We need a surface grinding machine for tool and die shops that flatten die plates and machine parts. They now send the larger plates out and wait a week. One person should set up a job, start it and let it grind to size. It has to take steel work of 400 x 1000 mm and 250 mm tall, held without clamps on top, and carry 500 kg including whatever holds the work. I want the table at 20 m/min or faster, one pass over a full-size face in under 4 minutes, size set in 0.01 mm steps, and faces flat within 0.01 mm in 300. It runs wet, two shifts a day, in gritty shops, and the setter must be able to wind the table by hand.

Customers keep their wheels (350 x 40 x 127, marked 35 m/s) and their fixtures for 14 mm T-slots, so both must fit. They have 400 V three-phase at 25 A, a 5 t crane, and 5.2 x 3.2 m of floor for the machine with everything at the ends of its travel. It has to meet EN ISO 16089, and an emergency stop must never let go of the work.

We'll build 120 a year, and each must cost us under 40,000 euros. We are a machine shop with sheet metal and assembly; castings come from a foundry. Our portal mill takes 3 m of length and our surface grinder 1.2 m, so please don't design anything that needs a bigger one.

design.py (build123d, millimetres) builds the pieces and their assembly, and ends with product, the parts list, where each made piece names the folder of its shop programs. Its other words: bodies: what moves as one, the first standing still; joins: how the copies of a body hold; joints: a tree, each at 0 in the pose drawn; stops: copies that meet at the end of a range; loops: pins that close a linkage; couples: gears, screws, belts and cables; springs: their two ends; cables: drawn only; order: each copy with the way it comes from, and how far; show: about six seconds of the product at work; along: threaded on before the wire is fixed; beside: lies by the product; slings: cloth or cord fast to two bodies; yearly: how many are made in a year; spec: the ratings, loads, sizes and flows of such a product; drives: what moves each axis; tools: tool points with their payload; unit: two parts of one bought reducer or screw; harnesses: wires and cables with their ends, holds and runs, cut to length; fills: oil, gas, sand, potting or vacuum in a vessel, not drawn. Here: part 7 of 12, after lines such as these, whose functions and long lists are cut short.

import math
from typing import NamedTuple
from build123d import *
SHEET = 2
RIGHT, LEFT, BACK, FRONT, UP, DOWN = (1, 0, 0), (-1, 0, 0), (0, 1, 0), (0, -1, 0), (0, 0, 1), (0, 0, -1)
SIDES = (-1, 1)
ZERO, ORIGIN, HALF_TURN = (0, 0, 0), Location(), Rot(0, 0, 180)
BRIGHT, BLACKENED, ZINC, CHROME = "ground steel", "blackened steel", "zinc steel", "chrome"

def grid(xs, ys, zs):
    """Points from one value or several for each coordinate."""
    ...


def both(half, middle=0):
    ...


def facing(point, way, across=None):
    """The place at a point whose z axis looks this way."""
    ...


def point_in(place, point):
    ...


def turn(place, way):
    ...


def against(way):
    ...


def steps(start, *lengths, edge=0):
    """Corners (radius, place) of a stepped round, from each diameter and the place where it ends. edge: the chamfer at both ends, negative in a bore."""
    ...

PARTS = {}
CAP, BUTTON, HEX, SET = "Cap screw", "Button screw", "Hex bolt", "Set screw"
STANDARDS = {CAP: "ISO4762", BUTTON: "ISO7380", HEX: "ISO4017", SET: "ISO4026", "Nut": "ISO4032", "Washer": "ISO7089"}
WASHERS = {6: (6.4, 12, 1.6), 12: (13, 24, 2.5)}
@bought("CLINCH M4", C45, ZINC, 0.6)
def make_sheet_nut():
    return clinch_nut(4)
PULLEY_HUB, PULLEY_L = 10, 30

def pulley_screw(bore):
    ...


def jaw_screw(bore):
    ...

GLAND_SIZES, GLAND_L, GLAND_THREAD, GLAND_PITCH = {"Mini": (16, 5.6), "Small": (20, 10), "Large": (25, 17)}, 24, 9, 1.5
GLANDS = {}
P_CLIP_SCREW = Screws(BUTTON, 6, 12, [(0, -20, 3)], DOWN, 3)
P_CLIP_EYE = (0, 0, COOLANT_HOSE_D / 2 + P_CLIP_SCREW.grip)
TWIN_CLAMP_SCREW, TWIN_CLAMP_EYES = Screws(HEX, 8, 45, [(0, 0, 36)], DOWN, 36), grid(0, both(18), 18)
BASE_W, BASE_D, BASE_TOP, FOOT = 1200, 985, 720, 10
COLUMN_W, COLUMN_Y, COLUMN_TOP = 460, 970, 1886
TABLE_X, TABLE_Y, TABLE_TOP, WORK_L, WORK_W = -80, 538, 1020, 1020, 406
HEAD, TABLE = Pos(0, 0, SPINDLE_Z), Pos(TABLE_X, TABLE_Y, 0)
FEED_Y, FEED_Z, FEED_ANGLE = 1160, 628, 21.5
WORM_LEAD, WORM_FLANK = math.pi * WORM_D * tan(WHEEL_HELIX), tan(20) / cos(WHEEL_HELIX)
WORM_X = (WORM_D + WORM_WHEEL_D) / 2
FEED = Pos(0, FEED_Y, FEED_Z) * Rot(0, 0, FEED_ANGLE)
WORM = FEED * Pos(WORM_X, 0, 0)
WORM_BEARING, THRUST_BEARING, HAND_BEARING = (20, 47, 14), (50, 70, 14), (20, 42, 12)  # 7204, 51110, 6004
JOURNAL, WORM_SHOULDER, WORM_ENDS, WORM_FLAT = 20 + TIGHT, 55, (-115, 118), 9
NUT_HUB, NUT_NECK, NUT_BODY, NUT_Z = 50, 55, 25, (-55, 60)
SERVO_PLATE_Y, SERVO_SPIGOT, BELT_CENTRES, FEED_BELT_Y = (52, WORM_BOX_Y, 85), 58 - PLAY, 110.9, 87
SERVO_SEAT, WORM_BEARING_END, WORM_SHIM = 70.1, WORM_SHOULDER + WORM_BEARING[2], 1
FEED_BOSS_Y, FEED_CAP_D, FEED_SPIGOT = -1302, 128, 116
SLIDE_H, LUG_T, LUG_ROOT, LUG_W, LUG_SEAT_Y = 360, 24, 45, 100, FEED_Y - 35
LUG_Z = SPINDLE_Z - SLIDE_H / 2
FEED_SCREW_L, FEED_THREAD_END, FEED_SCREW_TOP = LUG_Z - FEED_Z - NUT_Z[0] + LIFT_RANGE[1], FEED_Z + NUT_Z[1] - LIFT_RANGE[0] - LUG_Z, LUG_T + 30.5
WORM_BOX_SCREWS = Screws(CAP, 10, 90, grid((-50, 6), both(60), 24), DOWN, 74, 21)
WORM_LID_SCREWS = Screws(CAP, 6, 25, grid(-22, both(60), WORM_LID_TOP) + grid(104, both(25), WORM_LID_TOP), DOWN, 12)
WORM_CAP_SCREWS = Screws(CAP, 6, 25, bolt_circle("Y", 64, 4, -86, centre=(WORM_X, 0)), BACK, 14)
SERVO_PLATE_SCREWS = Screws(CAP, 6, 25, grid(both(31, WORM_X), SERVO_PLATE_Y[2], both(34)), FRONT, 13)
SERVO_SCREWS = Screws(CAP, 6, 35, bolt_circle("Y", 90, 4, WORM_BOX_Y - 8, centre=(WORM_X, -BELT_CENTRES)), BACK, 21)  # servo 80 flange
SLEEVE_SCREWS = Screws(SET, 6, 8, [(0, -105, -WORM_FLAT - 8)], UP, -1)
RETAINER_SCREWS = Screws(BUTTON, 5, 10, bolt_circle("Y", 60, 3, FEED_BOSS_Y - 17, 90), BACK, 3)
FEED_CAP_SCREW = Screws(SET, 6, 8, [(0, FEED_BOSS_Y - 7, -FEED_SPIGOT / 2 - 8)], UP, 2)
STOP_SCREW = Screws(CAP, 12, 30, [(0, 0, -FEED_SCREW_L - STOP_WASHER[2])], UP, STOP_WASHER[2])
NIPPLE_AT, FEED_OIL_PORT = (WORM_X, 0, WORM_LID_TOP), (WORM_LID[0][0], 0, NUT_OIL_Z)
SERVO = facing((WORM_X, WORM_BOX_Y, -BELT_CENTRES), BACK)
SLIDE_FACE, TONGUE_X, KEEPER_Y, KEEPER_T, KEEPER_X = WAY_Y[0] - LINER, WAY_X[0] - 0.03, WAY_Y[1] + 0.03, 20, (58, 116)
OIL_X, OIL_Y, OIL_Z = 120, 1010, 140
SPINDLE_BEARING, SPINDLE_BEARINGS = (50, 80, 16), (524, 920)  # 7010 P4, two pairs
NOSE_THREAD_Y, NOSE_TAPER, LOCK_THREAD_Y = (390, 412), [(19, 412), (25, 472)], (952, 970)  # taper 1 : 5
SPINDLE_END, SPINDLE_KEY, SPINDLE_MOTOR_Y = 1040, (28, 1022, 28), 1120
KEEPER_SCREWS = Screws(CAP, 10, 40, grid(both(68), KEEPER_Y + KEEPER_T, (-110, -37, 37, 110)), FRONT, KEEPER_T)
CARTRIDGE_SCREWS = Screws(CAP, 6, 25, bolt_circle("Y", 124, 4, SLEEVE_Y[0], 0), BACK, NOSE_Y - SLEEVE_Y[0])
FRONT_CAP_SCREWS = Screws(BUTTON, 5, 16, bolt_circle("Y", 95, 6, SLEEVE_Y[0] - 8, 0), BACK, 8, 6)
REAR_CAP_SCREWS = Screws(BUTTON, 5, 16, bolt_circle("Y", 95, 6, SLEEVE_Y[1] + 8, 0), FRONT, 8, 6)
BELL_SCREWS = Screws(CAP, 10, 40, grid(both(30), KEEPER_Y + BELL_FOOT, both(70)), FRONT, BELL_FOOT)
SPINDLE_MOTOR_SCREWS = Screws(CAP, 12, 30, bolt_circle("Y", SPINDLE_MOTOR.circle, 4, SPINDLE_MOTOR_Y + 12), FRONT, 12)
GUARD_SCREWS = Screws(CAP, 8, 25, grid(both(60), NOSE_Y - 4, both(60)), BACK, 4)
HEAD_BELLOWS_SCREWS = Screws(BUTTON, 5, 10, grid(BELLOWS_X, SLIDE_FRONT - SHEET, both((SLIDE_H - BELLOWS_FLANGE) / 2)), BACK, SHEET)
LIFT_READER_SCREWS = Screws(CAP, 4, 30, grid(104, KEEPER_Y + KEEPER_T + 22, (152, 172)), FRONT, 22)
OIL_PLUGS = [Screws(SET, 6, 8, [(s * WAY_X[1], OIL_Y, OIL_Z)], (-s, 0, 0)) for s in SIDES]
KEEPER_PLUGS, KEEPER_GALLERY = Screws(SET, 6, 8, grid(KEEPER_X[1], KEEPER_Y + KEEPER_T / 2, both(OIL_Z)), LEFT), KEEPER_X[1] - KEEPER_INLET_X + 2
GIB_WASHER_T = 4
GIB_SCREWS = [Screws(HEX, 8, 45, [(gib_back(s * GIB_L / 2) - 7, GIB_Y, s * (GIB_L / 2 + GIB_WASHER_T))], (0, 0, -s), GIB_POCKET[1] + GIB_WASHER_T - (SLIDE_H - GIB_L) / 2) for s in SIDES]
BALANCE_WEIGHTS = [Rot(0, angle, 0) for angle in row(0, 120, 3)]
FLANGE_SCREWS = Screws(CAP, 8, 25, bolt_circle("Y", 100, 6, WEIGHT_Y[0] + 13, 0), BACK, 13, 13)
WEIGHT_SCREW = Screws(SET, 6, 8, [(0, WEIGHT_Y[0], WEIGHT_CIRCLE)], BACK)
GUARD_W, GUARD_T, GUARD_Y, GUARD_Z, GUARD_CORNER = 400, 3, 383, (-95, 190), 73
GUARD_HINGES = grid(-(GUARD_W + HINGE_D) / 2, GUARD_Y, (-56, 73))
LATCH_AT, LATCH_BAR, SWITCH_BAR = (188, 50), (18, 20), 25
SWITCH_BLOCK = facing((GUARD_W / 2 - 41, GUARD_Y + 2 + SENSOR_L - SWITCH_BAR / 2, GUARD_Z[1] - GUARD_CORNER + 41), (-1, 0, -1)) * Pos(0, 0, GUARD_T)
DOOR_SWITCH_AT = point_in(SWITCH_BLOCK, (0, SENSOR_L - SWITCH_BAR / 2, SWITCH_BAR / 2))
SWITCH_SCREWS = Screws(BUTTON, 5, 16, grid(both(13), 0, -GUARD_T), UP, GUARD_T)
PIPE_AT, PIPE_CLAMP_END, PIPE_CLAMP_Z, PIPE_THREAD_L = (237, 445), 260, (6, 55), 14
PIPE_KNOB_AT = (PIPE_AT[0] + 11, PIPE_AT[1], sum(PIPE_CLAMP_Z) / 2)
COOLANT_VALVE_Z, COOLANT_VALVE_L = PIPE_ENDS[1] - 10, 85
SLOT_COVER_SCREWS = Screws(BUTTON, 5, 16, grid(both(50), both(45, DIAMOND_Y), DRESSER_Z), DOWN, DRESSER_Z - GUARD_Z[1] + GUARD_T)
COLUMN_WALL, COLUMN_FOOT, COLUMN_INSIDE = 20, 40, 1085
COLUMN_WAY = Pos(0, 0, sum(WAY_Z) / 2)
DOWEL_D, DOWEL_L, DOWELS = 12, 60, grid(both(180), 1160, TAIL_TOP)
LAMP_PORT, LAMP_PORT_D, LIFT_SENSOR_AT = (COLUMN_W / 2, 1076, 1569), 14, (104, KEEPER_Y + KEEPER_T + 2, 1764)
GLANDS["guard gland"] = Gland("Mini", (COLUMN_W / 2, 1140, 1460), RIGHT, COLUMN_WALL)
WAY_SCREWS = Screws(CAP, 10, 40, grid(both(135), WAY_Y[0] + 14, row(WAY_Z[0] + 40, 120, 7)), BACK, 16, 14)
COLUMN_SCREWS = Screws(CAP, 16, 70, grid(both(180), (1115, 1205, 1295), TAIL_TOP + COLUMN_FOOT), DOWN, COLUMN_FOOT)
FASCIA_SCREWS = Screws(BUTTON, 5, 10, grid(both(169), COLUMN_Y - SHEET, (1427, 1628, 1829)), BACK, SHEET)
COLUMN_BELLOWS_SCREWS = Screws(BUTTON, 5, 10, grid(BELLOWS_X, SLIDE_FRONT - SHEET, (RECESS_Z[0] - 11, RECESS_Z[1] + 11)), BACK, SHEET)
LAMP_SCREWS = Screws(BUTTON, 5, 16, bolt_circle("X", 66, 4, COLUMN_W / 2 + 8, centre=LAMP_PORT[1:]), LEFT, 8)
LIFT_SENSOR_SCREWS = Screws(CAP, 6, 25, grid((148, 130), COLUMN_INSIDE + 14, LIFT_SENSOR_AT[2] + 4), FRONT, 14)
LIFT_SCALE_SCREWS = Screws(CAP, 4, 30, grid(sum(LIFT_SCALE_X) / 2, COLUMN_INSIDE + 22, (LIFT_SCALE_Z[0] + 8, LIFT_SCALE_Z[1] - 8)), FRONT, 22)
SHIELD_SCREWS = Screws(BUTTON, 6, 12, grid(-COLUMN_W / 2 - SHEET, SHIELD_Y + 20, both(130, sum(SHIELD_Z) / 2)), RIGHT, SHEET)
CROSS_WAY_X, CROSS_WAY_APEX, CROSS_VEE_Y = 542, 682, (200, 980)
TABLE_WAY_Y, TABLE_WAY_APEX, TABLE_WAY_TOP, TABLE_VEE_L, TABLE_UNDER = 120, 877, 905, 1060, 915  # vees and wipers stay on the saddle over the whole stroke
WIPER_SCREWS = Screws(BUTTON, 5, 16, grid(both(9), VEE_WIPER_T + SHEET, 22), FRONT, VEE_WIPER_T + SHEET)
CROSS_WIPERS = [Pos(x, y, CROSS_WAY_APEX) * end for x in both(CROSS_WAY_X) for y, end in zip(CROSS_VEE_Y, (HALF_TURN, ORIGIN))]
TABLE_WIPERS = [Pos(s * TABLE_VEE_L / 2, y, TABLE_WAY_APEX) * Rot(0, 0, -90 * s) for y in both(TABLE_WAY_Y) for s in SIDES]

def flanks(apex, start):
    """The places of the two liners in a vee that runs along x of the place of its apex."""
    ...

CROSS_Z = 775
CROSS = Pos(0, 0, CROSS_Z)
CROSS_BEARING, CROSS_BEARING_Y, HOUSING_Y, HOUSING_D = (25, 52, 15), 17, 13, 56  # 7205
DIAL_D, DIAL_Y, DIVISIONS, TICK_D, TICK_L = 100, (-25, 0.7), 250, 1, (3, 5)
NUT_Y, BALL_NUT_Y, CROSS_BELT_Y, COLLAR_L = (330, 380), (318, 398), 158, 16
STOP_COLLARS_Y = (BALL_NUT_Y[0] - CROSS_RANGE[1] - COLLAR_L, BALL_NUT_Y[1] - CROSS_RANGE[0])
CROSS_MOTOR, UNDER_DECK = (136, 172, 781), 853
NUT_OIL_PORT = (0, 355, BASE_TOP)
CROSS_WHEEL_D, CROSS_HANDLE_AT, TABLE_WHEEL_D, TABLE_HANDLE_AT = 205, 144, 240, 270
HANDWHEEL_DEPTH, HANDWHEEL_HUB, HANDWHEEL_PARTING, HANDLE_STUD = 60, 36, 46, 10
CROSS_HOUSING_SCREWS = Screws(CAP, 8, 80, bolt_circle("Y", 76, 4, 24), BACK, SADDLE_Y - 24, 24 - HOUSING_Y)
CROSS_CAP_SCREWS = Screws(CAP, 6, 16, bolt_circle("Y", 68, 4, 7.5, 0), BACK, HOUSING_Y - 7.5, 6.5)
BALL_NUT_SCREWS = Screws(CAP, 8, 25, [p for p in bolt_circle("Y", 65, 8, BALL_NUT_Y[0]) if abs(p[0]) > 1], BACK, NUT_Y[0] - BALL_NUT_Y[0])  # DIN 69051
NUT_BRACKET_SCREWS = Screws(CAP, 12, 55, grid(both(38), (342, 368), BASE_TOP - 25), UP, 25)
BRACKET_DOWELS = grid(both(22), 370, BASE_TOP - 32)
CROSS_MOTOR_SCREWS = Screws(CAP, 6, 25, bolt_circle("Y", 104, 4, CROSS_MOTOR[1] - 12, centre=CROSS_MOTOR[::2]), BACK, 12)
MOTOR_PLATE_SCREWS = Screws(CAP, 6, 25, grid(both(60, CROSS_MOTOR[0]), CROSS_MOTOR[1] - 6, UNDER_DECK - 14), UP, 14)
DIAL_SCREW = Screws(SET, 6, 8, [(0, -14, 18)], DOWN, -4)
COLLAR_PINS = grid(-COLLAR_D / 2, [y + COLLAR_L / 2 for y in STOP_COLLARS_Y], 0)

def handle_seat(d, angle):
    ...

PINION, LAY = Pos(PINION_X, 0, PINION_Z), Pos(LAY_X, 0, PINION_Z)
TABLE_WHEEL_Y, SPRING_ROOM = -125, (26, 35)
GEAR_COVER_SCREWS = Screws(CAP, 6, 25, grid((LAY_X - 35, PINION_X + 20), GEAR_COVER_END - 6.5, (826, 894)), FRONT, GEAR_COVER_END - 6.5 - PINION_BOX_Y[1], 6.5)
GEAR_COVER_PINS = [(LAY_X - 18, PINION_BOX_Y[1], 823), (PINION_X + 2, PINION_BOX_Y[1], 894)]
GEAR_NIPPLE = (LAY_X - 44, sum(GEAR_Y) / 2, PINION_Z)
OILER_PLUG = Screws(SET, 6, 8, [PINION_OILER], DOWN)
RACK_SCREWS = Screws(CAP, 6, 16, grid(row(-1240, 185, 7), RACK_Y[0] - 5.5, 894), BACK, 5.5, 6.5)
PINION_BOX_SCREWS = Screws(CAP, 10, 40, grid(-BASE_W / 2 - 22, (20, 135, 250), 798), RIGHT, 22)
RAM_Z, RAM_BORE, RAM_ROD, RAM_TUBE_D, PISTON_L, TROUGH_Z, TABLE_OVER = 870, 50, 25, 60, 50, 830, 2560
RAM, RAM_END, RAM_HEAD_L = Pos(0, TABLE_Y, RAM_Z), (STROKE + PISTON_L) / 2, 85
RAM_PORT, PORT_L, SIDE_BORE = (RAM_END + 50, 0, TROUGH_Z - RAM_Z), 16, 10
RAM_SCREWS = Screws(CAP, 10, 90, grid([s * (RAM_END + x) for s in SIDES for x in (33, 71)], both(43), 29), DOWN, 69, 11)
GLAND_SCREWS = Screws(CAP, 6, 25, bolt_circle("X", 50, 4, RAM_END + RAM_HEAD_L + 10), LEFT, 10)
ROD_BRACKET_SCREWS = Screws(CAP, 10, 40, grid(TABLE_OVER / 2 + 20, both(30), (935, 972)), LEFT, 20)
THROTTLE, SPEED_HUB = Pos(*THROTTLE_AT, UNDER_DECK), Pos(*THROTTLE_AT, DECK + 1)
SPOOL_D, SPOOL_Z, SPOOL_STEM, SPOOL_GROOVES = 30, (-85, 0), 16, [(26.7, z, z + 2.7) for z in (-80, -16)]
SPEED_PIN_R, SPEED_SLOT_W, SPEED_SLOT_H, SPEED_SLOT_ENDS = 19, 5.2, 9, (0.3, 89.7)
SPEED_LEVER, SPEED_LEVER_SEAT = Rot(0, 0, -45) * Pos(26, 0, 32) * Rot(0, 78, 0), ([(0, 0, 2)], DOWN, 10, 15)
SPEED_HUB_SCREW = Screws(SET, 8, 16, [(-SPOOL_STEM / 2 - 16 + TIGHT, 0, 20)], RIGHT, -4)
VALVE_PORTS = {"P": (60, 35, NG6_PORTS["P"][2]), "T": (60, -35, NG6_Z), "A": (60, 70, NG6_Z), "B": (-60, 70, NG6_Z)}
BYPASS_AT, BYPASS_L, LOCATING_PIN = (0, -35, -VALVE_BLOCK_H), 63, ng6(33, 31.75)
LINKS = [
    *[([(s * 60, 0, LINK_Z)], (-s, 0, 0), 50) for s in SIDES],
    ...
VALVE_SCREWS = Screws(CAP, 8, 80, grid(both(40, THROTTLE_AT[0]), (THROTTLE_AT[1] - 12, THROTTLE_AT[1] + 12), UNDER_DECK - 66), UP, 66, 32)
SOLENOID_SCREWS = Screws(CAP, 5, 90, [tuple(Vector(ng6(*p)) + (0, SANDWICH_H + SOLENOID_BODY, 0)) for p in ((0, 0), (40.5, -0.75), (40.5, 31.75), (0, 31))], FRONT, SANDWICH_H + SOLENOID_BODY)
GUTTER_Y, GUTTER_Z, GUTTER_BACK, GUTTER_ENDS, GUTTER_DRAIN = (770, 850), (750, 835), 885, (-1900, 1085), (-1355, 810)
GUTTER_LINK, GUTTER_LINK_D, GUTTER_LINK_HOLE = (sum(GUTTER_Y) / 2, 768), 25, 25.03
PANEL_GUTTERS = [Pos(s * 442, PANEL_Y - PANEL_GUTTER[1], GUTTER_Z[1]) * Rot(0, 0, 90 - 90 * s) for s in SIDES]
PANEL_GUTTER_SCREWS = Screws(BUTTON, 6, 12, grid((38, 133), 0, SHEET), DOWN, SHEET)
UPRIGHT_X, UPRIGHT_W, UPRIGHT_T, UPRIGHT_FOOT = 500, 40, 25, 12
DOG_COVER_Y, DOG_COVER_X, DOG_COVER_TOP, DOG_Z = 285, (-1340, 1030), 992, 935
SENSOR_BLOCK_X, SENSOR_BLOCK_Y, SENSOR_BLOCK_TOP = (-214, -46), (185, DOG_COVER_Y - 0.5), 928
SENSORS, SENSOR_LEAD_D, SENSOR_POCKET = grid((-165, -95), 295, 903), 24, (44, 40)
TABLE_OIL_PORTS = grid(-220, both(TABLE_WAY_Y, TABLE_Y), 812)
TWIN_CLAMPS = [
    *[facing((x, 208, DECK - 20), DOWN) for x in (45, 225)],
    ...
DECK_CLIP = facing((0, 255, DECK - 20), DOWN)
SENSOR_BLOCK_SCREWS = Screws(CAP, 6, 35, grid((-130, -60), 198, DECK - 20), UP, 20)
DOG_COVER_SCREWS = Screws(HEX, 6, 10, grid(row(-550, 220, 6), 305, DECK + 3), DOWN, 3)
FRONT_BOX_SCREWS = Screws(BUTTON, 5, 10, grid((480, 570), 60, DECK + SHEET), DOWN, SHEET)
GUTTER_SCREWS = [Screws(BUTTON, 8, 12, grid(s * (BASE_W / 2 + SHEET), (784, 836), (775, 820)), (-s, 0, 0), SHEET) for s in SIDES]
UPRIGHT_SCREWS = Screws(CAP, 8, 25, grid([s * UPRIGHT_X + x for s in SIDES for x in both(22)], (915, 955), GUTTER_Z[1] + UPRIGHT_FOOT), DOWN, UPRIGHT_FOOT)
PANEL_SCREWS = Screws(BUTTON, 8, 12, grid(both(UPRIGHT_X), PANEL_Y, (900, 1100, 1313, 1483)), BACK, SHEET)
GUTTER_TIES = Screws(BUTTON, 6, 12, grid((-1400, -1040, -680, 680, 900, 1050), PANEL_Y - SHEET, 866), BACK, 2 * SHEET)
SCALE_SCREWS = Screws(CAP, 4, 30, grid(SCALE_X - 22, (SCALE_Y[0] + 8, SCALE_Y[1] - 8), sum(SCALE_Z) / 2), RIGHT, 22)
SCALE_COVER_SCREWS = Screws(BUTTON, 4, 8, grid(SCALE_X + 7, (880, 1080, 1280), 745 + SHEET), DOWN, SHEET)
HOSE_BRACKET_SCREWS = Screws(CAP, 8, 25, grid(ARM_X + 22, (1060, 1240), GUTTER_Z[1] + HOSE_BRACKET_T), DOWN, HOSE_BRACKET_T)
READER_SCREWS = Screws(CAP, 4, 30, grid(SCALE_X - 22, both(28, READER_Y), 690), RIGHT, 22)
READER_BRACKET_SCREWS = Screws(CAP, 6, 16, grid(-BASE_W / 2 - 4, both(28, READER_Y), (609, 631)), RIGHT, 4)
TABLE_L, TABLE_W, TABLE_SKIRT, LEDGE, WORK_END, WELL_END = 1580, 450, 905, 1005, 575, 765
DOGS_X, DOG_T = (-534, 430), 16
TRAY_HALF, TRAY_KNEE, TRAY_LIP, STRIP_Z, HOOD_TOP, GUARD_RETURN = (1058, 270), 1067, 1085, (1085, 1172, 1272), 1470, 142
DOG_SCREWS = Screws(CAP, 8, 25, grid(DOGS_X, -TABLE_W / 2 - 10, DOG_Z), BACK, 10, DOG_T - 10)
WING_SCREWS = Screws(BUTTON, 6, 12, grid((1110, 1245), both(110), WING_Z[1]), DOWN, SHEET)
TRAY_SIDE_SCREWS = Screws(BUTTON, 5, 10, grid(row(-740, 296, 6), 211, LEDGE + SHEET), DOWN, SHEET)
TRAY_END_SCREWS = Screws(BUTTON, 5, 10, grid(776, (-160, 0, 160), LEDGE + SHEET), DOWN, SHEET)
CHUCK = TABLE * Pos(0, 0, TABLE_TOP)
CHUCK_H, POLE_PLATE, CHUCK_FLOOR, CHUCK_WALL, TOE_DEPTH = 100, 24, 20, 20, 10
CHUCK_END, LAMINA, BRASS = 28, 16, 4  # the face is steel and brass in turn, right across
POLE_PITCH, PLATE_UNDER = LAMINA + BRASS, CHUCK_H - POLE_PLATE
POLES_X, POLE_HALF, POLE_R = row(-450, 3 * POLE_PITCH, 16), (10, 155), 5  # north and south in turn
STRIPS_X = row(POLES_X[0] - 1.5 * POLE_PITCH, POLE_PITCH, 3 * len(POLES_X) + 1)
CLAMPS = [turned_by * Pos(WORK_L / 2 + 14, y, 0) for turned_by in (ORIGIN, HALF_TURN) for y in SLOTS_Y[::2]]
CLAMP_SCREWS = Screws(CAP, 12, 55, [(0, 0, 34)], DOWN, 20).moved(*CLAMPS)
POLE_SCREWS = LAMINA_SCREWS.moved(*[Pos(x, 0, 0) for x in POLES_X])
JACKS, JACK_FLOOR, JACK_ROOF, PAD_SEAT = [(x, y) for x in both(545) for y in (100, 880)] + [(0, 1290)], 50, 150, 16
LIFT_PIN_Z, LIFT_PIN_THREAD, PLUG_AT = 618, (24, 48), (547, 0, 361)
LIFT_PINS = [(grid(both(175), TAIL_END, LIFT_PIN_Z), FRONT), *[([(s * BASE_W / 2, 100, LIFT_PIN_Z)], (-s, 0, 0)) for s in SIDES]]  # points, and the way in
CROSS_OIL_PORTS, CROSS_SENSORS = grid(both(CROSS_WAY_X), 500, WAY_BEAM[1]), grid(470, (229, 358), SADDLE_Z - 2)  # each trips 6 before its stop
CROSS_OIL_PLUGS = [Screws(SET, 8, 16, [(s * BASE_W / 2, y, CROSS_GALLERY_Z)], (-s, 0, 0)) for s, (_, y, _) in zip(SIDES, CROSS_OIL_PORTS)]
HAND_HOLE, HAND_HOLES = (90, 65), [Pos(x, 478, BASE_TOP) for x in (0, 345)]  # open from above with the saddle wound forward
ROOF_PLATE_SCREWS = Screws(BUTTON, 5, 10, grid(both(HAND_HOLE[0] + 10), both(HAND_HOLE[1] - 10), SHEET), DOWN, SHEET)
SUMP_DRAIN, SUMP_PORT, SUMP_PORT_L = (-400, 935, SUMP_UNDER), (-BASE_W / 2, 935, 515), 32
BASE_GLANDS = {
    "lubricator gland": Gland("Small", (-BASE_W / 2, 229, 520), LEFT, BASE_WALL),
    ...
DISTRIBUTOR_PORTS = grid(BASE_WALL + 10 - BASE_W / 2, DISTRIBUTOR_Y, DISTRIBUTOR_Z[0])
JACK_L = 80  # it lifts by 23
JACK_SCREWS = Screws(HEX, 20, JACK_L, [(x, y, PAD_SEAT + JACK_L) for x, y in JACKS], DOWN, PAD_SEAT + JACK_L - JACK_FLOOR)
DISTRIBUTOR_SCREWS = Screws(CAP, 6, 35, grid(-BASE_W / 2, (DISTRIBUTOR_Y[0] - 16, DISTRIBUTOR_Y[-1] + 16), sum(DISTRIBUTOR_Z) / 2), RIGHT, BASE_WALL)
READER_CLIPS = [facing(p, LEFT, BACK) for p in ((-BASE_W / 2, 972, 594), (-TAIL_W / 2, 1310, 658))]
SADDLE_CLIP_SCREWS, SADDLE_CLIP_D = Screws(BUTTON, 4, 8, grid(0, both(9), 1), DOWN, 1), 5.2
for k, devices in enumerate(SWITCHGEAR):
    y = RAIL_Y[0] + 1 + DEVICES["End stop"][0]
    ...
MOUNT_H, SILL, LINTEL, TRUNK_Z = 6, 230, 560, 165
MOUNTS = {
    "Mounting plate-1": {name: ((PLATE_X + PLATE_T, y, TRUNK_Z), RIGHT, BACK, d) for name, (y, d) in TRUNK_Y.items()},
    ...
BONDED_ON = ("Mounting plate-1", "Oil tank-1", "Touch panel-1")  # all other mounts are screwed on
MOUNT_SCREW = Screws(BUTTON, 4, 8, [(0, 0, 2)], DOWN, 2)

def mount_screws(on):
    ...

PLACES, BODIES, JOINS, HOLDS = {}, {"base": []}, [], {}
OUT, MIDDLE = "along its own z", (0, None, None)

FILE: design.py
class Bench:
    """Where pieces are fitted together: in one frame and, unless a step names another, on one body."""

    def __init__(self, body, at=ORIGIN, steps=None):
        self.body, self.at, self.steps = body, at, [] if steps is None else steps

    def on(self, body, at=None):
        return Bench(body, at or self.at, self.steps)

    def copy(self, name, place, body=None):
        PLACES.setdefault(name, []).append(self.at * place)
        copy = f"{name}-{len(PLACES[name])}"
        BODIES.setdefault(body or self.body, []).append(copy)
        return copy

    def step(self, copies, way=None, travel=60, path=None, **more):
        if path:
            more["path"] = [turn(self.at, move) for move in path]
        elif way and self.steps:
            more |= {"from": turn(self.at, way), "travel": travel}
        self.steps.append({"put": copies, **more})

    def put(self, names, places=ORIGIN, way=OUT, travel=60, join=None, moving=None, **more):
        """A piece, or the pieces of a bought unit, at each place. join: how and to which copy or copies; moving: the body of the unit's last piece."""
        names, places = [names] if isinstance(names, str) else names, places if isinstance(places, list) else [places]
        firsts, by_way = [], {}
        for k, place in enumerate(places):
            unit = [self.copy(name, place, moving if name == names[-1] else None) for name in names]
            by_way.setdefault(turn(place, UP) if way == OUT else way, []).extend(unit)
            firsts.append(unit[0])
            if join:
                JOINS.append([unit[0], join[1] if isinstance(join[1], str) else join[1][k], join[0]])
        for direction, copies in by_way.items():
            self.step(copies, direction, travel, **more)
        return firsts

    def fit(self, name, bench, way=UP, travel=60, **more):
        self.steps.append({"group": name, "steps": bench.steps})
        self.step([f"@{name}"], way, travel, **more)

    def standard(self, kind, size, places, **more):
        PARTS.setdefault(f"{kind} {size}", {"bought": f"{STANDARDS[kind]} {size}", "finish": BLACKENED if kind in (CAP, SET) or size in ("M5x10", "M8x12") else ZINC})
        return self.put(f"{kind} {size}", places, **more)

    def clinch(self, screws, sheet, at=ORIGIN, t=SHEET, which=slice(None)):
        """Clinch nuts, pressed into the far face of a sheet."""
        self.put("Sheet nut" if screws.d == 4 else "Plate nut", [at * facing(p, screws.way) for p in screws.along(screws.grip + t)[which]], travel=5, join=("press", sheet))

    def screw(self, screws, *frames, via=None):
        """via: for screws in a closed corner, the point from which each is brought to its hole; None keeps a coordinate."""
        places = [at * facing(p, against(screws.way)) for at in frames or [ORIGIN] for p in screws.spots]
        size, travel = f"M{screws.d}x{screws.length}", screws.length + screws.sunk + 2
        if not via:
            return self.standard(screws.kind, size, places, travel=travel)
        for place in places:
            start = point_in(place, (0, 0, travel))
            aside = [0 if to is None else to - now for now, to in zip(start, via)]
            self.standard(screws.kind, size, place, path=[turn(place, (0, 0, travel)), tuple(aside)])

    def nuts(self, screws, *frames):
        places = [at * facing(p, screws.way) for at in frames or [ORIGIN] for p in screws.mouths()]
        return self.standard("Nut", f"M{screws.d}", places, travel=screws.length - screws.grip + 2)

    def bearings(self, name, places, way, travel, shaft, body, housing=None):
        for place in places:
            (outer,) = self.put((f"{name} outer", f"{name} inner"), place, way, travel, housing and ("press", housing), body)
            JOINS.append([outer.replace("outer", "inner"), shaft, "press"])


def at_each(points, way=UP, across=None):
    return [facing(p, way, across) for p in points]


def fit_glands(bench, *names, way_in=None):
    for name in names:
        size, point, out, wall = GLANDS[name]
        (copy,) = bench.put(f"{size} gland", facing(point, out), travel=12)
        if wall == SHEET:
            bench.put(f"{size} gland nut", facing(Vector(point) - Vector(out) * wall, against(out)), travel=12, path=way_in and [Vector(out) * -30, way_in])
        HOLDS[name] = {"by": copy, "at": point_in(bench.at * facing(point, out), (0, 0, (GLAND_L - GLAND_THREAD) / 2)), "along": turn(bench.at, out)}


def fit_wipers(bench, name, places):
    bench.put(name, places, DOWN)
    bench.put("Wiper plate", places, DOWN)
    bench.screw(WIPER_SCREWS, *places)


def fit_grommet(bench, name, place, on):
    (copy,) = bench.put("Split grommet", place, travel=10, join=("press", on))
    HOLDS[name] = {"by": copy, "at": point_in(bench.at * place, ZERO), "along": UP}


def fit_mounts(bench, on, way_in=None):
    """way_in: along the middle of a closed casting, for those inside it."""
    for name, (point, out, along, bundle) in MOUNTS[on].items():
        place = facing(point, out, along)
        onward = [(-point_in(place, (0, 0, 30))[0], 0, 0), way_in] if way_in and point[0] * out[0] <= 0 else [turn(place, (40, 0, 0))]
        path = [turn(place, (0, 0, 30)), *onward]
        (copy,) = bench.put("Tie mount", place, path=path)
        if on not in BONDED_ON:
            bench.standard(MOUNT_SCREW.kind, f"M{MOUNT_SCREW.d}x{MOUNT_SCREW.length}", place * Pos(MOUNT_SCREW.spots[0]), path=path)
        else:
            JOINS.append([on, copy, "glue"])
        HOLDS[name] = {"tie": copy, "at": point_in(bench.at * place, (0, 0, MOUNT_H + bundle / 2)), "along": turn(bench.at, along)}


# Base
machine, bench = Bench("base"), Bench("base")
bench.put("Base")
jacks = []
for x, y, z in JACK_SCREWS.spots:
    jack = Bench("base", Pos(x, y, 0))
    jacks += jack.standard(HEX, f"M{JACK_SCREWS.d}x{JACK_L}", Pos(0, 0, z))
    jack.standard("Nut", f"M{JACK_SCREWS.d}", Pos(0, 0, JACK_FLOOR), way=DOWN)
    bench.fit(f"jack {len(jacks)}", jack, path=[(0, 0, JACK_FLOOR - PAD_SEAT + 2), (math.copysign(100, x), 0, 0) if x else (0, 100, 0)])
bench.put("Lifting pin", [place for points, way in LIFT_PINS for place in at_each(points, against(way))])
bench.put("Roof plate", HAND_HOLES)
bench.screw(ROOF_PLATE_SCREWS, *HAND_HOLES)
bench.put("Hole plug", facing(PLUG_AT, FRONT), join=("snap", "Base-1"))
SUMP_ENDS = [facing(SUMP_DRAIN, DOWN), facing(SUMP_PORT, RIGHT) * Pos(0, 0, SUMP_PORT_L), facing(SUMP_PORT, LEFT)]
ON_SUMP = bench.put("Hose end", SUMP_ENDS[0], path=[(0, 0, -210), (0, -530, 0), (-300, 0, 0)])
ON_SUMP += bench.put("Hose end", SUMP_ENDS[1], path=[(140, 0, 0), (0, 0, -80), (0, -530, 0), (-300, 0, 0)])
ON_SUMP += bench.put("Hose end", SUMP_ENDS[2], travel=15)
bench.put("Proximity switch", at_each(CROSS_SENSORS))
bench.put("Sensor nut", [Pos(x, y, BASE_TOP) for x, y, _ in CROSS_SENSORS])
bench.put("Oil fitting", at_each(CROSS_OIL_PORTS, DOWN), travel=12)
for plug in CROSS_OIL_PLUGS:
    bench.screw(plug)  # set in sealant
bench.put("Distributor", way=RIGHT, travel=40)
bench.screw(DISTRIBUTOR_SCREWS)
bench.put("Oil fitting", at_each(DISTRIBUTOR_PORTS, DOWN), travel=12)
fit_mounts(bench, "Base-1")
for k, (copy, place) in enumerate(zip(bench.put("Saddle clip", READER_CLIPS), READER_CLIPS)):
    HOLDS[f"reader clip {k + 1}"] = {"by": copy, "at": point_in(place, (0, 0, SADDLE_CLIP_D / 2)), "along": BACK}
bench.screw(SADDLE_CLIP_SCREWS, *READER_CLIPS)
fit_glands(bench, *BASE_GLANDS)
machine.put("Levelling pad", [Pos(x, y, 0) for x, y in JACKS], join=("rests", jacks))
machine.fit("base", bench)

# Down feed
FEED_BELT = facing((WORM_X, FEED_BELT_Y, 0), BACK)
SERVO_PULLEY, WORM_AXIS = Pos(0, 0, -BELT_CENTRES) * FEED_BELT, Pos(WORM_X, 0, 0)
bench = Bench("base", FEED)
worm = bench.on("worm")
bench.put("Worm box")
bench.put(("Thrust housing washer", "Thrust shaft washer"), Pos(0, 0, -NUT_BODY - THRUST_BEARING[2]), UP, 90, ("press", "Worm box-1"), "feed nut")
bench.on("feed nut").put("Feed nut", travel=105, join=("press", "Thrust shaft washer-1"))
worm.put("Worm", facing((WORM_X, 0, 0), BACK), travel=195, lead=WORM_LEAD, at=point_in(WORM, ZERO))
bench.bearings("Worm bearing", [facing((WORM_X, -69, 0), BACK)], FRONT, 65, "Worm-1", "worm")
bench.bearings("Worm bearing", [facing((WORM_X, 69, 0), FRONT)], BACK, 65, "Worm-1", "worm", "Servo plate-1")
bench.put("Worm shim", facing((WORM_X, -WORM_BEARING_END, 0), FRONT))
bench.put("Worm cap", WORM_AXIS, FRONT)
bench.screw(WORM_CAP_SCREWS)
bench.put("Servo plate", way=BACK, travel=70)
bench.screw(SERVO_PLATE_SCREWS)
bench.put("Worm seal", [facing((WORM_X, -79, 0), FRONT), facing((WORM_X, 78, 0), BACK)], join=("press", ["Worm cap-1", "Servo plate-1"]))
bench.put(("Servo motor", "Servo shaft"), SERVO, FRONT, 45, moving="servo")
bench.screw(SERVO_SCREWS)
bench.nuts(SERVO_SCREWS)
worm.put("Large pulley", FEED_BELT)
worm.screw(pulley_screw(2 * WORM_FLAT), FEED_BELT, via=(150, None, None))
bench.on("servo").put("Servo pulley", SERVO_PULLEY)
bench.on("servo").screw(pulley_screw(19), SERVO_PULLEY)
bench.put("Feed belt", FEED_BELT * Rot(0, 0, 90), None, in_place="wound")
worm.put("Shaft sleeve", WORM_AXIS, FRONT)
worm.screw(SLEEVE_SCREWS, WORM_AXIS)
machine.fit("worm box", bench, travel=360)
feed, hand = machine.on("base", FEED), machine.on("base", WORM)
feed.screw(WORM_BOX_SCREWS)
feed.put("Worm lid", travel=160)
feed.screw(WORM_LID_SCREWS)
feed.put("Grease nipple", Pos(NIPPLE_AT))
feed.put("Oil fitting", facing(FEED_OIL_PORT, LEFT), travel=12)
hand.on("worm").put("Hand shaft", way=FRONT, travel=1220)
hand.bearings("Hand bearing", [facing((0, FEED_BOSS_Y - 14, 0), BACK)], FRONT, 65, "Hand shaft-1", "worm", "Base-1")
hand.put("Bearing retainer", way=FRONT)
hand.screw(RETAINER_SCREWS)
hand.put("Feed cap", way=FRONT, travel=70)
hand.screw(FEED_CAP_SCREW)
lift = machine.on("head", Pos(0, FEED_Y, LUG_Z))
lift.put("Feed screw", travel=380)
lift.put("Stop washer", Pos(STOP_SCREW.spots[0]), DOWN, 20)
lift.screw(STOP_SCREW)

# Column
bench = Bench("base")
bench.put("Column")
bench.put("Column way", [COLUMN_WAY, COLUMN_WAY * Rot(0, 180, 0)], FRONT, 100)
bench.screw(WAY_SCREWS)
bench.put("Way plug", at_each(WAY_SCREWS.along(-WAY_SCREWS.sunk), FRONT), travel=10, join=("press", [f"Column way-{1 + (x < 0)}" for x, _, _ in WAY_SCREWS.spots]))
bench.put("Lift scale", path=[(0, 30, 0), (140, 0, 0)])
bench.screw(LIFT_SCALE_SCREWS, via=MIDDLE)
bench.put("Sensor bracket", path=[(0, 30, 0), (-100, 0, -100)])
bench.screw(LIFT_SENSOR_SCREWS, via=MIDDLE)
bench.put("Proximity switch", facing(LIFT_SENSOR_AT, FRONT), path=[(0, 20, 0), (-100, 0, 0)])
bench.put("Sensor nut", facing((LIFT_SENSOR_AT[0], COLUMN_INSIDE + LIFT_SENSOR_SCREWS.grip, LIFT_SENSOR_AT[2]), BACK), path=[(0, 45, 0), (-100, 0, -100), (0, 300, 0)])
fit_mounts(bench, "Column-1", (0, 300, 0))
fit_glands(bench, "guard gland", "oil gland")
machine.put("Column dowel", [Pos(p) * Pos(0, 0, -DOWEL_L / 2) for p in DOWELS], join=("press", "Base-1"))
machine.fit("column", bench, travel=540)
for x, y, z in COLUMN_SCREWS.spots:
    machine.screw(COLUMN_SCREWS._replace(spots=[(x, y, z)]), via=(x / 3, 1250, 1000))
machine.put("Column plug", [facing((s * COLUMN_W / 2, 1130, 1825), (s, 0, 0)) for s in SIDES], join=("snap", "Column-1"))

# Wheelhead
bench, head = Bench("head", HEAD), machine.on("head", HEAD)
ON_WAYS = [Pos(x, 0, 0) for x in both(OIL_X)]
bench.put("Wheelhead")
bench.put("Head liner", ON_WAYS, BACK, join=("glue", "Wheelhead-1"))
bench.put("Way wiper", [at * Rot(0, angle, 0) for at in ON_WAYS for angle in (0, 180)], BACK, join=("glue", "Wheelhead-1"))
bench.put("Oil fitting", facing((0, KEEPER_Y, OIL_Z), BACK))
for plug in OIL_PLUGS:
    bench.screw(plug)
machine.fit("wheelhead", bench, path=[(0, 0, FEED_SCREW_TOP + 2), (0, -240, 0)])
lift.put("Lug nut", Pos(0, 0, LUG_T), travel=38)
head.put("Gib", way=BACK)
for screw in GIB_SCREWS:
    head.put("Gib washer", facing(screw.along(GIB_WASHER_T)[0], against(screw.way)), travel=15)
    head.screw(screw._replace(sunk=10), via=(30, None, None))
for name, place in (("right", ORIGIN), ("left", Rot(0, 180, 0))):
    bench = Bench("head", HEAD * place)
    bench.put("Keeper")
    bench.screw(KEEPER_PLUGS)
    head.fit(f"{name} keeper", bench, BACK)
head.screw(KEEPER_SCREWS)
head.put("Lift reader", way=RIGHT, travel=9)
head.screw(LIFT_READER_SCREWS, Rot(0, 180, 0))

# Spindle cartridge and motor
bench = Bench("head", HEAD)
spindle = bench.on("spindle")
SPINDLE_HUB, MOTOR_FACE = facing((0, SPINDLE_END, 0), BACK, LEFT), facing((0, SPINDLE_MOTOR_Y, 0), FRONT)
front_pair, rear_pair = [[facing((0, y + SPINDLE_BEARING[2], 0), way) for way in (FRONT, BACK)] for y in SPINDLE_BEARINGS]
spindle.put("Spindle")
bench.bearings("Spindle bearing", front_pair, BACK, 520, "Spindle-1", "spindle", "Spindle sleeve-1")
spindle.put("Inner spacer", way=BACK, travel=490)
bench.put("Spindle sleeve", way=BACK, travel=525)
bench.bearings("Spindle bearing", rear_pair, BACK, 125, "Spindle-1", "spindle")
spindle.put("Spindle lock nut", facing((0, LOCK_THREAD_Y[0], 0), BACK), travel=90)
bench.put("Front cap", way=FRONT, travel=140)
bench.screw(FRONT_CAP_SCREWS)
bench.put("Rear cap", way=BACK, travel=70)
bench.screw(REAR_CAP_SCREWS)
spindle.put("Spindle key")
spindle.put("Coupling hub", SPINDLE_HUB)
spindle.screw(jaw_screw(28), SPINDLE_HUB)
spindle.put("Coupling spider", SPINDLE_HUB)
head.fit("spindle cartridge", bench, FRONT, 560)
head.screw(CARTRIDGE_SCREWS)
head.put("Motor bell", way=BACK, travel=300)
head.screw(BELL_SCREWS)


def motor_with_hub(name, body, moving, at):
    motor, hub = Bench(body, at), Pos(0, 0, 60)
    motor.put((name, f"{name} shaft"), moving=moving)
    motor.on(moving).put("Coupling hub", hub)
    motor.on(moving).screw(jaw_screw(28), hub)
    return motor


head.fit("spindle motor", motor_with_hub("Spindle motor", "head", "spindle", HEAD * MOTOR_FACE), BACK, 310)
for x, y, z in SPINDLE_MOTOR_SCREWS.spots:
    head.screw(SPINDLE_MOTOR_SCREWS._replace(spots=[(x, y, z)]), via=(1.5 * x, None, None))
machine.put("Upper bellows", way=FRONT)
machine.put("Lower bellows", way=FRONT)
machine.screw(COLUMN_BELLOWS_SCREWS)
head.screw(HEAD_BELLOWS_SCREWS, via=(130, 940, None))
machine.put(("Lamp arm", "Lamp head", "Lamp glass"), way=RIGHT)
machine.screw(LAMP_SCREWS)
machine.put("Fascia", way=FRONT)
machine.screw(FASCIA_SCREWS)
machine.put("Column shield", way=LEFT)
machine.screw(SHIELD_SCREWS)

# Saddle with cross feed and valves
saddle = Bench("saddle")
saddle.put("Saddle")
CROSS_APEXES = [Pos(x, sum(CROSS_VEE_Y) / 2, CROSS_WAY_APEX) * Rot(0, 0, 90) for x in both(CROSS_WAY_X)]
saddle.put("Cross liner", [at for apex in CROSS_APEXES for at in flanks(apex, 13.2)], DOWN, join=("glue", "Saddle-1"))
fit_wipers(saddle, "Cross wiper", CROSS_WIPERS)
saddle.put("Oil fitting", at_each(TABLE_OIL_PORTS, DOWN))
fit_mounts(saddle, "Saddle-1")
fit_glands(saddle, "saddle gland")
saddle.put("Hose bracket")
saddle.screw(HOSE_BRACKET_SCREWS)

CROSS_PULLEY = facing((0, CROSS_BELT_Y - PULLEY_L, 0), BACK)
front_collar, rear_collar = at_each(grid(0, STOP_COLLARS_Y, 0), BACK)
bench = Bench("base", CROSS)
screw = bench.on("cross screw")
bench.put(("Ball nut", "Ball screw"), moving="cross screw")
bench.put("Nut bracket", way=BACK, travel=420)
bench.screw(BALL_NUT_SCREWS)
screw.put("Stop collar", front_collar, FRONT, 275)
screw.put("Stop collar", rear_collar)
screw.put("Dowel pin", at_each(COLLAR_PINS, RIGHT), join=("press", "Ball screw-1"))
screw.put("Cross pulley", CROSS_PULLEY, FRONT, 240)
screw.screw(pulley_screw(30), CROSS_PULLEY)
saddle.fit("ball screw", bench, path=[(0, 200, 0), (0, 0, -130)])
cross, screw = saddle.on("saddle", CROSS), saddle.on("cross screw", CROSS)
cross.put("Cross housing", way=FRONT, travel=185)
cross.screw(CROSS_HOUSING_SCREWS)
cross.bearings("Cross bearing", [facing((0, CROSS_BEARING_Y + CROSS_BEARING[2], 0), way) for way in (BACK, FRONT)], FRONT, 125, "Ball screw-1", "cross screw", "Cross housing-1")
screw.put("Cross lock nut", facing((0, CROSS_BEARING_Y, 0), FRONT), travel=95)
cross.put("Cross cap", way=FRONT, travel=95)
cross.screw(CROSS_CAP_SCREWS)
screw.put("Cross dial", way=FRONT, travel=80)
screw.screw(DIAL_SCREW._replace(sunk=32))


def fit_handwheel(bench, name, y, d, handle_at, handle, moving=None):
    hub = facing((0, y, 0), FRONT)
    bench.put("Handwheel key", Pos(0, y, 0))
    bench.put(name, hub)
    bench.standard("Washer", "M12", hub * Pos(0, 0, HANDWHEEL_HUB))
    bench.put("Dome nut", hub * Pos(0, 0, HANDWHEEL_HUB + WASHERS[12][2]))
    bench.put(handle, hub * handle_seat(d, handle_at), moving=moving)


fit_handwheel(screw, "Cross handwheel", DIAL_Y[0], CROSS_WHEEL_D, CROSS_HANDLE_AT, ("Handle fork", "Folding handle"), "cross handle")
MOTOR_PULLEY = Pos(CROSS_MOTOR[0], 0, CROSS_MOTOR[2]) * CROSS_PULLEY
bench = Bench("saddle")
bench.put("Motor plate")
bench.put(("Cross motor", "Cross motor shaft"), facing(CROSS_MOTOR, FRONT, DOWN), BACK, moving="cross motor")
bench.screw(CROSS_MOTOR_SCREWS)
bench.on("cross motor").put("Small pulley", MOTOR_PULLEY, FRONT)
bench.on("cross motor").screw(pulley_screw(15), MOTOR_PULLEY)
saddle.fit("cross motor", bench, DOWN, 130)
saddle.screw(MOTOR_PLATE_SCREWS)
cross.put("Cross belt", facing(CROSS_PULLEY.position, BACK, (CROSS_MOTOR[0], 0, CROSS_MOTOR[2] - CROSS_Z)), None, in_place="wound")

bench = Bench("throttle", THROTTLE)
bench.put("Throttle spool")
for (_, low, high), way in zip(SPOOL_GROOVES, (DOWN, UP)):
    bench.put("Spool ring", Pos(0, 0, (low + high) / 2), way, 80)
valves = Bench("saddle", THROTTLE)
valves.put("Valve block")
valves.put("Taper plug", [place for mouths, way, _ in LINKS for place in at_each(mouths, against(way))], travel=10)
valves.fit("spool", bench, travel=90)
valves.put("Brake valve", way=BACK)
valves.put("Reversing valve", way=BACK)
valves.screw(SOLENOID_SCREWS)
valves.put("Screw plug", facing(BYPASS_AT, DOWN))
VALVE_ENDS = {name: facing(port, (port[0], 0, 0)) for name, port in VALVE_PORTS.items()}
ON_VALVE, ON_CYLINDER = dict(zip(VALVE_ENDS, valves.put("Hose end", list(VALVE_ENDS.values())))), {}
saddle.fit("valve block", valves, DOWN, 180)
saddle.screw(VALVE_SCREWS)
saddle.put("Twin clamp", TWIN_CLAMPS, travel=140)
saddle.screw(TWIN_CLAMP_SCREW, *TWIN_CLAMPS)
(copy,) = saddle.put("Hose clip", DECK_CLIP, path=[(-60, 0, 0), (0, 0, -140)])
saddle.screw(P_CLIP_SCREW, DECK_CLIP, via=(-90, None, 700))
HOLDS["deck clip"] = {"by": copy, "at": point_in(DECK_CLIP, P_CLIP_EYE), "along": RIGHT}
saddle.put("Stop pin", SPEED_HUB * Pos(SPEED_PIN_R, 0, -13), join=("press", "Saddle-1"))
throttle = saddle.on("throttle", SPEED_HUB)
throttle.put("Speed hub")
throttle.screw(SPEED_HUB_SCREW)
throttle.put("Speed lever", SPEED_LEVER, join=("press", "Speed hub-1"))
bench = Bench("saddle")
bench.put("Dog cover", way=FRONT, join=("weld", bench.put("Dog cover foot")))
saddle.fit("dog cover", bench)
saddle.screw(DOG_COVER_SCREWS)
bench = Bench("saddle")
bench.put("Sensor block")
bench.put("Proximity switch", at_each(SENSORS, BACK))
bench.put("Sensor nut", at_each([(x, SENSOR_BLOCK_Y[1], z) for x, _, z in SENSORS], BACK))
saddle.fit("stroke switches", bench, path=[(0, -12, 0), (0, 0, 120)])
saddle.screw(SENSOR_BLOCK_SCREWS)
saddle.put("Front box", way=FRONT, travel=125)
saddle.screw(FRONT_BOX_SCREWS)
machine.fit("saddle", saddle, path=[(0, 0, 45), (0, -1320, 0)])
machine.screw(NUT_BRACKET_SCREWS)
machine.put("Dowel pin", at_each(BRACKET_DOWELS), DOWN, join=("press", "Base-1"))
machine.put("Oil fitting", facing(NUT_OIL_PORT, DOWN), travel=35)
saddle = machine.on("saddle")
saddle.put(("Cross scale", "Cross reader"), way=LEFT, moving="base")
saddle.screw(SCALE_SCREWS)
machine.put("Reader bracket", way=DOWN)
machine.screw(READER_BRACKET_SCREWS)
machine.screw(READER_SCREWS)
saddle.put("Scale cover", way=LEFT)
saddle.screw(SCALE_COVER_SCREWS)

# Cylinder and pinion
BOTH_ENDS, PISTON = [ORIGIN, HALF_TURN], Pos(TABLE_X, 0, 0)
bench = Bench("table", RAM * PISTON)
bench.put("Piston")
bench.put("Piston seal", way=RIGHT, travel=75)
cylinder = bench.on("saddle", RAM)
for end in BOTH_ENDS:
    bench.put("Piston rod", end, turn(end, RIGHT), 75, ("glue", "Piston-1"))  # anaerobic compound locks and seals the thread
cylinder.put("Cylinder tube", way=RIGHT, travel=1900)
for end, name, port in zip(BOTH_ENDS, ("right", "left"), "AB"):
    cap = Bench("saddle", RAM * end)
    (copy,) = cap.put("Cylinder head")
    cap.put("Head ring", facing((RAM_END + 10, 0, 0), LEFT))
    cap.put("Rod seal", facing((RAM_END + RAM_HEAD_L - 7, 0, 0), RIGHT), join=("press", copy))
    cover = cap.put("Cylinder gland", way=RIGHT)
    cap.screw(GLAND_SCREWS)
    cap.put("Rod wiper", facing((RAM_END + RAM_HEAD_L + GLAND_SCREWS.grip, 0, 0), LEFT), RIGHT, join=("press", cover))
    (ON_CYLINDER[port],) = cap.put("Hose elbow", facing(RAM_PORT, DOWN, LEFT))
    cylinder.fit(f"{name} cylinder head", cap, turn(end, RIGHT), 850)
saddle.fit("cylinder", bench, travel=125)
saddle.screw(RAM_SCREWS, RAM)

bench = Bench("saddle")
pinion = bench.on("pinion", PINION)
bench.put("Pinion box")
bench.screw(OILER_PLUG)
pinion.put("Pinion shaft", way=BACK, travel=465)
bench.on("rack pinion", LAY).put("Rack pinion", way=BACK)
bench.put("Stop pin", [facing(p, BACK) * Pos(0, 0, -10) for p in GEAR_COVER_PINS], join=("press", "Pinion box-1"))
bench.put("Gear cover", way=BACK, travel=120)
bench.screw(GEAR_COVER_SCREWS)
bench.put("Grease nipple", facing(GEAR_NIPPLE, LEFT))
bench.put("Pinion spring", PINION * facing((0, TABLE_WHEEL_Y, 0), BACK), FRONT, 110)
fit_handwheel(pinion, "Table handwheel", TABLE_WHEEL_Y, TABLE_WHEEL_D, TABLE_HANDLE_AT, "Wheel handle")
saddle.fit("pinion box", bench, LEFT)
saddle.screw(PINION_BOX_SCREWS)

# Table, tray and chuck
bench, table = Bench("table", TABLE), machine.on("table", TABLE)
TABLE_APEXES = at_each(grid(0, both(TABLE_WAY_Y), TABLE_WAY_APEX))

bench.put("Table")
bench.put("Table liner", [at for apex in TABLE_APEXES for at in flanks(apex, 7.2)], DOWN, join=("glue", "Table-1"))
fit_wipers(bench, "Table wiper", TABLE_WIPERS)
bench.put("Rack", way=DOWN)
bench.screw(RACK_SCREWS)
bench.put("Spout", way=BACK, join=("glue", "Table-1"))
fit_mounts(bench, "Table-1")
table.fit("table", bench, path=[(0, 0, 125), (0, -900, 0)])
for x, way in zip(DOGS_X, (LEFT, RIGHT)):
    table.put("Dog nut", facing((x, 10 - TABLE_W / 2, DOG_Z), FRONT), way, TABLE_L / 2 - abs(x) + 10)
    table.put("Stroke dog", Pos(x, 0, 0), way, 760)
table.screw(DOG_SCREWS._replace(sunk=40))
for end in BOTH_ENDS:
    side, rod_end = machine.on("table", TABLE * end), facing((TABLE_OVER / 2 + ROD_BRACKET_SCREWS.grip, 0, RAM_Z), RIGHT)
    side.put("Rod bracket", way=RIGHT)
    side.screw(ROD_BRACKET_SCREWS)
    side.put("Rod nut", rod_end)
    side.put("Wing", travel=125)
    side.screw(WING_SCREWS)

bench = Bench("table", CHUCK)
bench.put("Chuck body")
bench.put("Wall strip", at_each(grid(0, both((WORK_W - CHUCK_WALL) / 2), 0)), join=("glue", "Chuck body-1"))
COILS = bench.put("Chuck coil", at_each(grid(POLES_X, 0, 0)))
bench.put("Chuck resin", way=None, join=("glue", "Chuck body-1"), in_place="poured")
JOINS += [[copy, "Chuck resin-1", "glue"] for copy in COILS]
plate = Bench("table", CHUCK)
laminae = {x + step * POLE_PITCH: "Middle bar" if step else "Pole bar" for x in POLES_X for step in (-1, 0, 1)}
laminae |= dict.fromkeys(STRIPS_X, "Pole strip") | dict.fromkeys(both((WORK_L - CHUCK_END) / 2), "End bar")
last = None
for x, name in sorted(laminae.items()):
    last = plate.put(name, Pos(x, 0, 0), RIGHT, 10, last and ("solder", last))
fit_glands(bench, "chuck gland")
bench.fit("pole plate", plate)
JOINS += [[f"End bar-{k}", "Chuck body-1", "glue"] for k in (1, 2)]  # the plate is bedded in flange sealant all round
bench.screw(POLE_SCREWS)
chuck = machine.on("table", CHUCK)
for clamp in CLAMPS:
    chuck.put("Chuck nut", clamp * Pos(0, 0, -14), turn(clamp, RIGHT), 70)
chuck.fit("chuck", bench, path=[(0, 0, 20), (0, -800, 0)])
for clamp in CLAMPS:
    chuck.put("Chuck clamp", clamp, turn(clamp, RIGHT), 15)
chuck.screw(CLAMP_SCREWS)

bench = Bench("table", TABLE)
sides = bench.put("Tray rear") + bench.put("Tray front", HALF_TURN)
ends = [bench.put(name, Rot(0, 0, angle), join=("weld", sides[0]))[0] for name, angle in zip(("Tray end", "Left tray end"), both(90))]
JOINS += [[copy, sides[1], "weld"] for copy in ends]
walls = bench.put("End guard", way=RIGHT, travel=150, join=("weld", ends[0])) + bench.put("Hood", HALF_TURN, LEFT, 150, ("weld", ends[1]))
bench.put("Strip guide", [Pos(0, 0, 1180) * Rot(0, angle, 0) for angle in (0, 180)], BACK, join=("weld", walls))
bench.put("Strip rest", at_each(grid((-500, 0, 500), 0, 0)), BACK, join=("weld", sides[1]))
fit_glands(bench, "tray gland")
table.fit("tray", bench, path=[(0, 0, 120), (0, -900, 0)])
table.screw(TRAY_SIDE_SCREWS, *BOTH_ENDS, via=(None, None, STRIP_Z[2]))
table.screw(TRAY_END_SCREWS, *BOTH_ENDS)
table.put("Lower strip", travel=190, join=("rests", sides[1]))
table.put("Upper strip", travel=105, join=("rests", "Lower strip-1"))

# Gutters and rear panels
bench = Bench("saddle")
bench.put("Left gutter")
bench.put("Hose stub", facing((*GUTTER_DRAIN, GUTTER_Z[0]), DOWN), join=("weld", "Left gutter-1"))
saddle.fit("left gutter", bench, LEFT)
saddle.put("Gutter link", facing((-BASE_W / 2 - 8, *GUTTER_LINK), RIGHT), travel=BASE_W + 20, join=("glue", "Left gutter-1"))  # bedded in sealant
JOINS.append(["Gutter link-1", "Right gutter-1", "glue"])
bench = Bench("saddle")
bench.put("Right gutter")
bench.put("Cable arm", way=BACK, join=("weld", "Right gutter-1"))
fit_mounts(bench, "Right gutter-1")
bench.nuts(mount_screws("Right gutter-1")[0]._replace(grip=MOUNT_SCREW.grip + SHEET))
fit_mounts(bench, "Cable arm-1")
saddle.fit("right gutter", bench, RIGHT)
for screws in GUTTER_SCREWS:
    saddle.screw(screws, via=(None, 830, 900))
saddle.put("Panel gutter", PANEL_GUTTERS, path=[(0, 0, 60), (0, 100, 0), (0, 0, 1000)], join=("glue", ["Left panel-1", "Right panel-1"]))  # a bead of sealant
saddle.screw(PANEL_GUTTER_SCREWS, *PANEL_GUTTERS)
for x, name in zip(both(UPRIGHT_X), ("left", "right")):
    bench = Bench("saddle", Pos(x, 0, 0))
    bench.put("Upright", join=("weld", bench.put("Upright foot")))
    saddle.fit(f"{name} upright", bench)
saddle.screw(UPRIGHT_SCREWS)
saddle.put("Left panel")
bench = Bench("saddle")
bench.put("Right panel")
bench.put("Cable post", way=FRONT, join=("weld", "Right panel-1"))
bench.put("Cable hook", way=RIGHT, join=("weld", "Cable post-1"))
saddle.fit("right panel", bench, travel=760)
saddle.screw(PANEL_SCREWS)
saddle.screw(GUTTER_TIES)
saddle.nuts(GUTTER_TIES)

# Guard, wheel, nozzle and dresser
bench = Bench("head", HEAD)
bench.put("Guard back")
bench.put("Guard band", way=FRONT, join=("weld", "Guard back-1"))
for name, places, way in (("Spark flap", ORIGIN, RIGHT), ("Latch block", ORIGIN, LEFT), ("Pipe clamp", ORIGIN, RIGHT), ("Guard hinge pin", at_each(GUARD_HINGES), LEFT)):
    bench.put(name, places, way, join=("weld", "Guard band-1"))
bench.put("Switch block", SWITCH_BLOCK)
bench.screw(SWITCH_SCREWS, SWITCH_BLOCK)
bench.put("Guard switch", facing(DOOR_SWITCH_AT, FRONT))
bench.put("Sensor nut", SWITCH_BLOCK * facing((0, SWITCH_BAR / 2, SWITCH_BAR / 2), BACK))
bench.put("Slot cover")
bench.screw(SLOT_COVER_SCREWS)
bench.nuts(SLOT_COVER_SCREWS)
head.fit("wheel guard", bench, FRONT, 125)
head.screw(GUARD_SCREWS)
bench = Bench("spindle", HEAD)
bench.put("Wheel hub")
bench.put("Grinding wheel", way=FRONT)
bench.put("Wheel flange", way=FRONT)
bench.screw(FLANGE_SCREWS)
bench.put("Balance weight", BALANCE_WEIGHTS, FRONT, turn={"at": point_in(HEAD, ZERO), "axis": BACK, "angle": 60})
bench.screw(WEIGHT_SCREW, *BALANCE_WEIGHTS)
head.fit("wheel", bench, FRONT, 100)
head.on("spindle").put("Nose nut", way=FRONT, travel=30)
JOINS.append(["Wheel hub-1", "Spindle-1", "press"])  # a taper seat, drawn off again to change the wheel
bench = Bench("guard door", HEAD)
bench.put("Guard door")
bench.put("Guard hinge socket", at_each(GUARD_HINGES), LEFT, join=("weld", "Guard door-1"))
head.fit("guard door", bench, path=[(0, 0, 24), (0, -30, 0)])
LATCH = facing((LATCH_AT[0], GUARD_Y - GUARD_T, LATCH_AT[1]), FRONT)
head.on("latch knob").put("Latch knob", LATCH)
PIPE = HEAD * Pos(*PIPE_AT, 0)
COOLANT_VALVE, pipe = Pos(0, 0, COOLANT_VALVE_Z), machine.on("head", PIPE)
pipe.put("Nozzle pipe", travel=200)
head.put("Pipe knob", facing(PIPE_KNOB_AT, RIGHT))
bench = Bench("head", PIPE)
bench.put("Nozzle lid", way=DOWN, join=("weld", bench.put("Nozzle")))
pipe.fit("nozzle", bench, DOWN, 12)
pipe.put(("Coolant valve", "Coolant valve handle"), COOLANT_VALVE, moving="coolant tap")
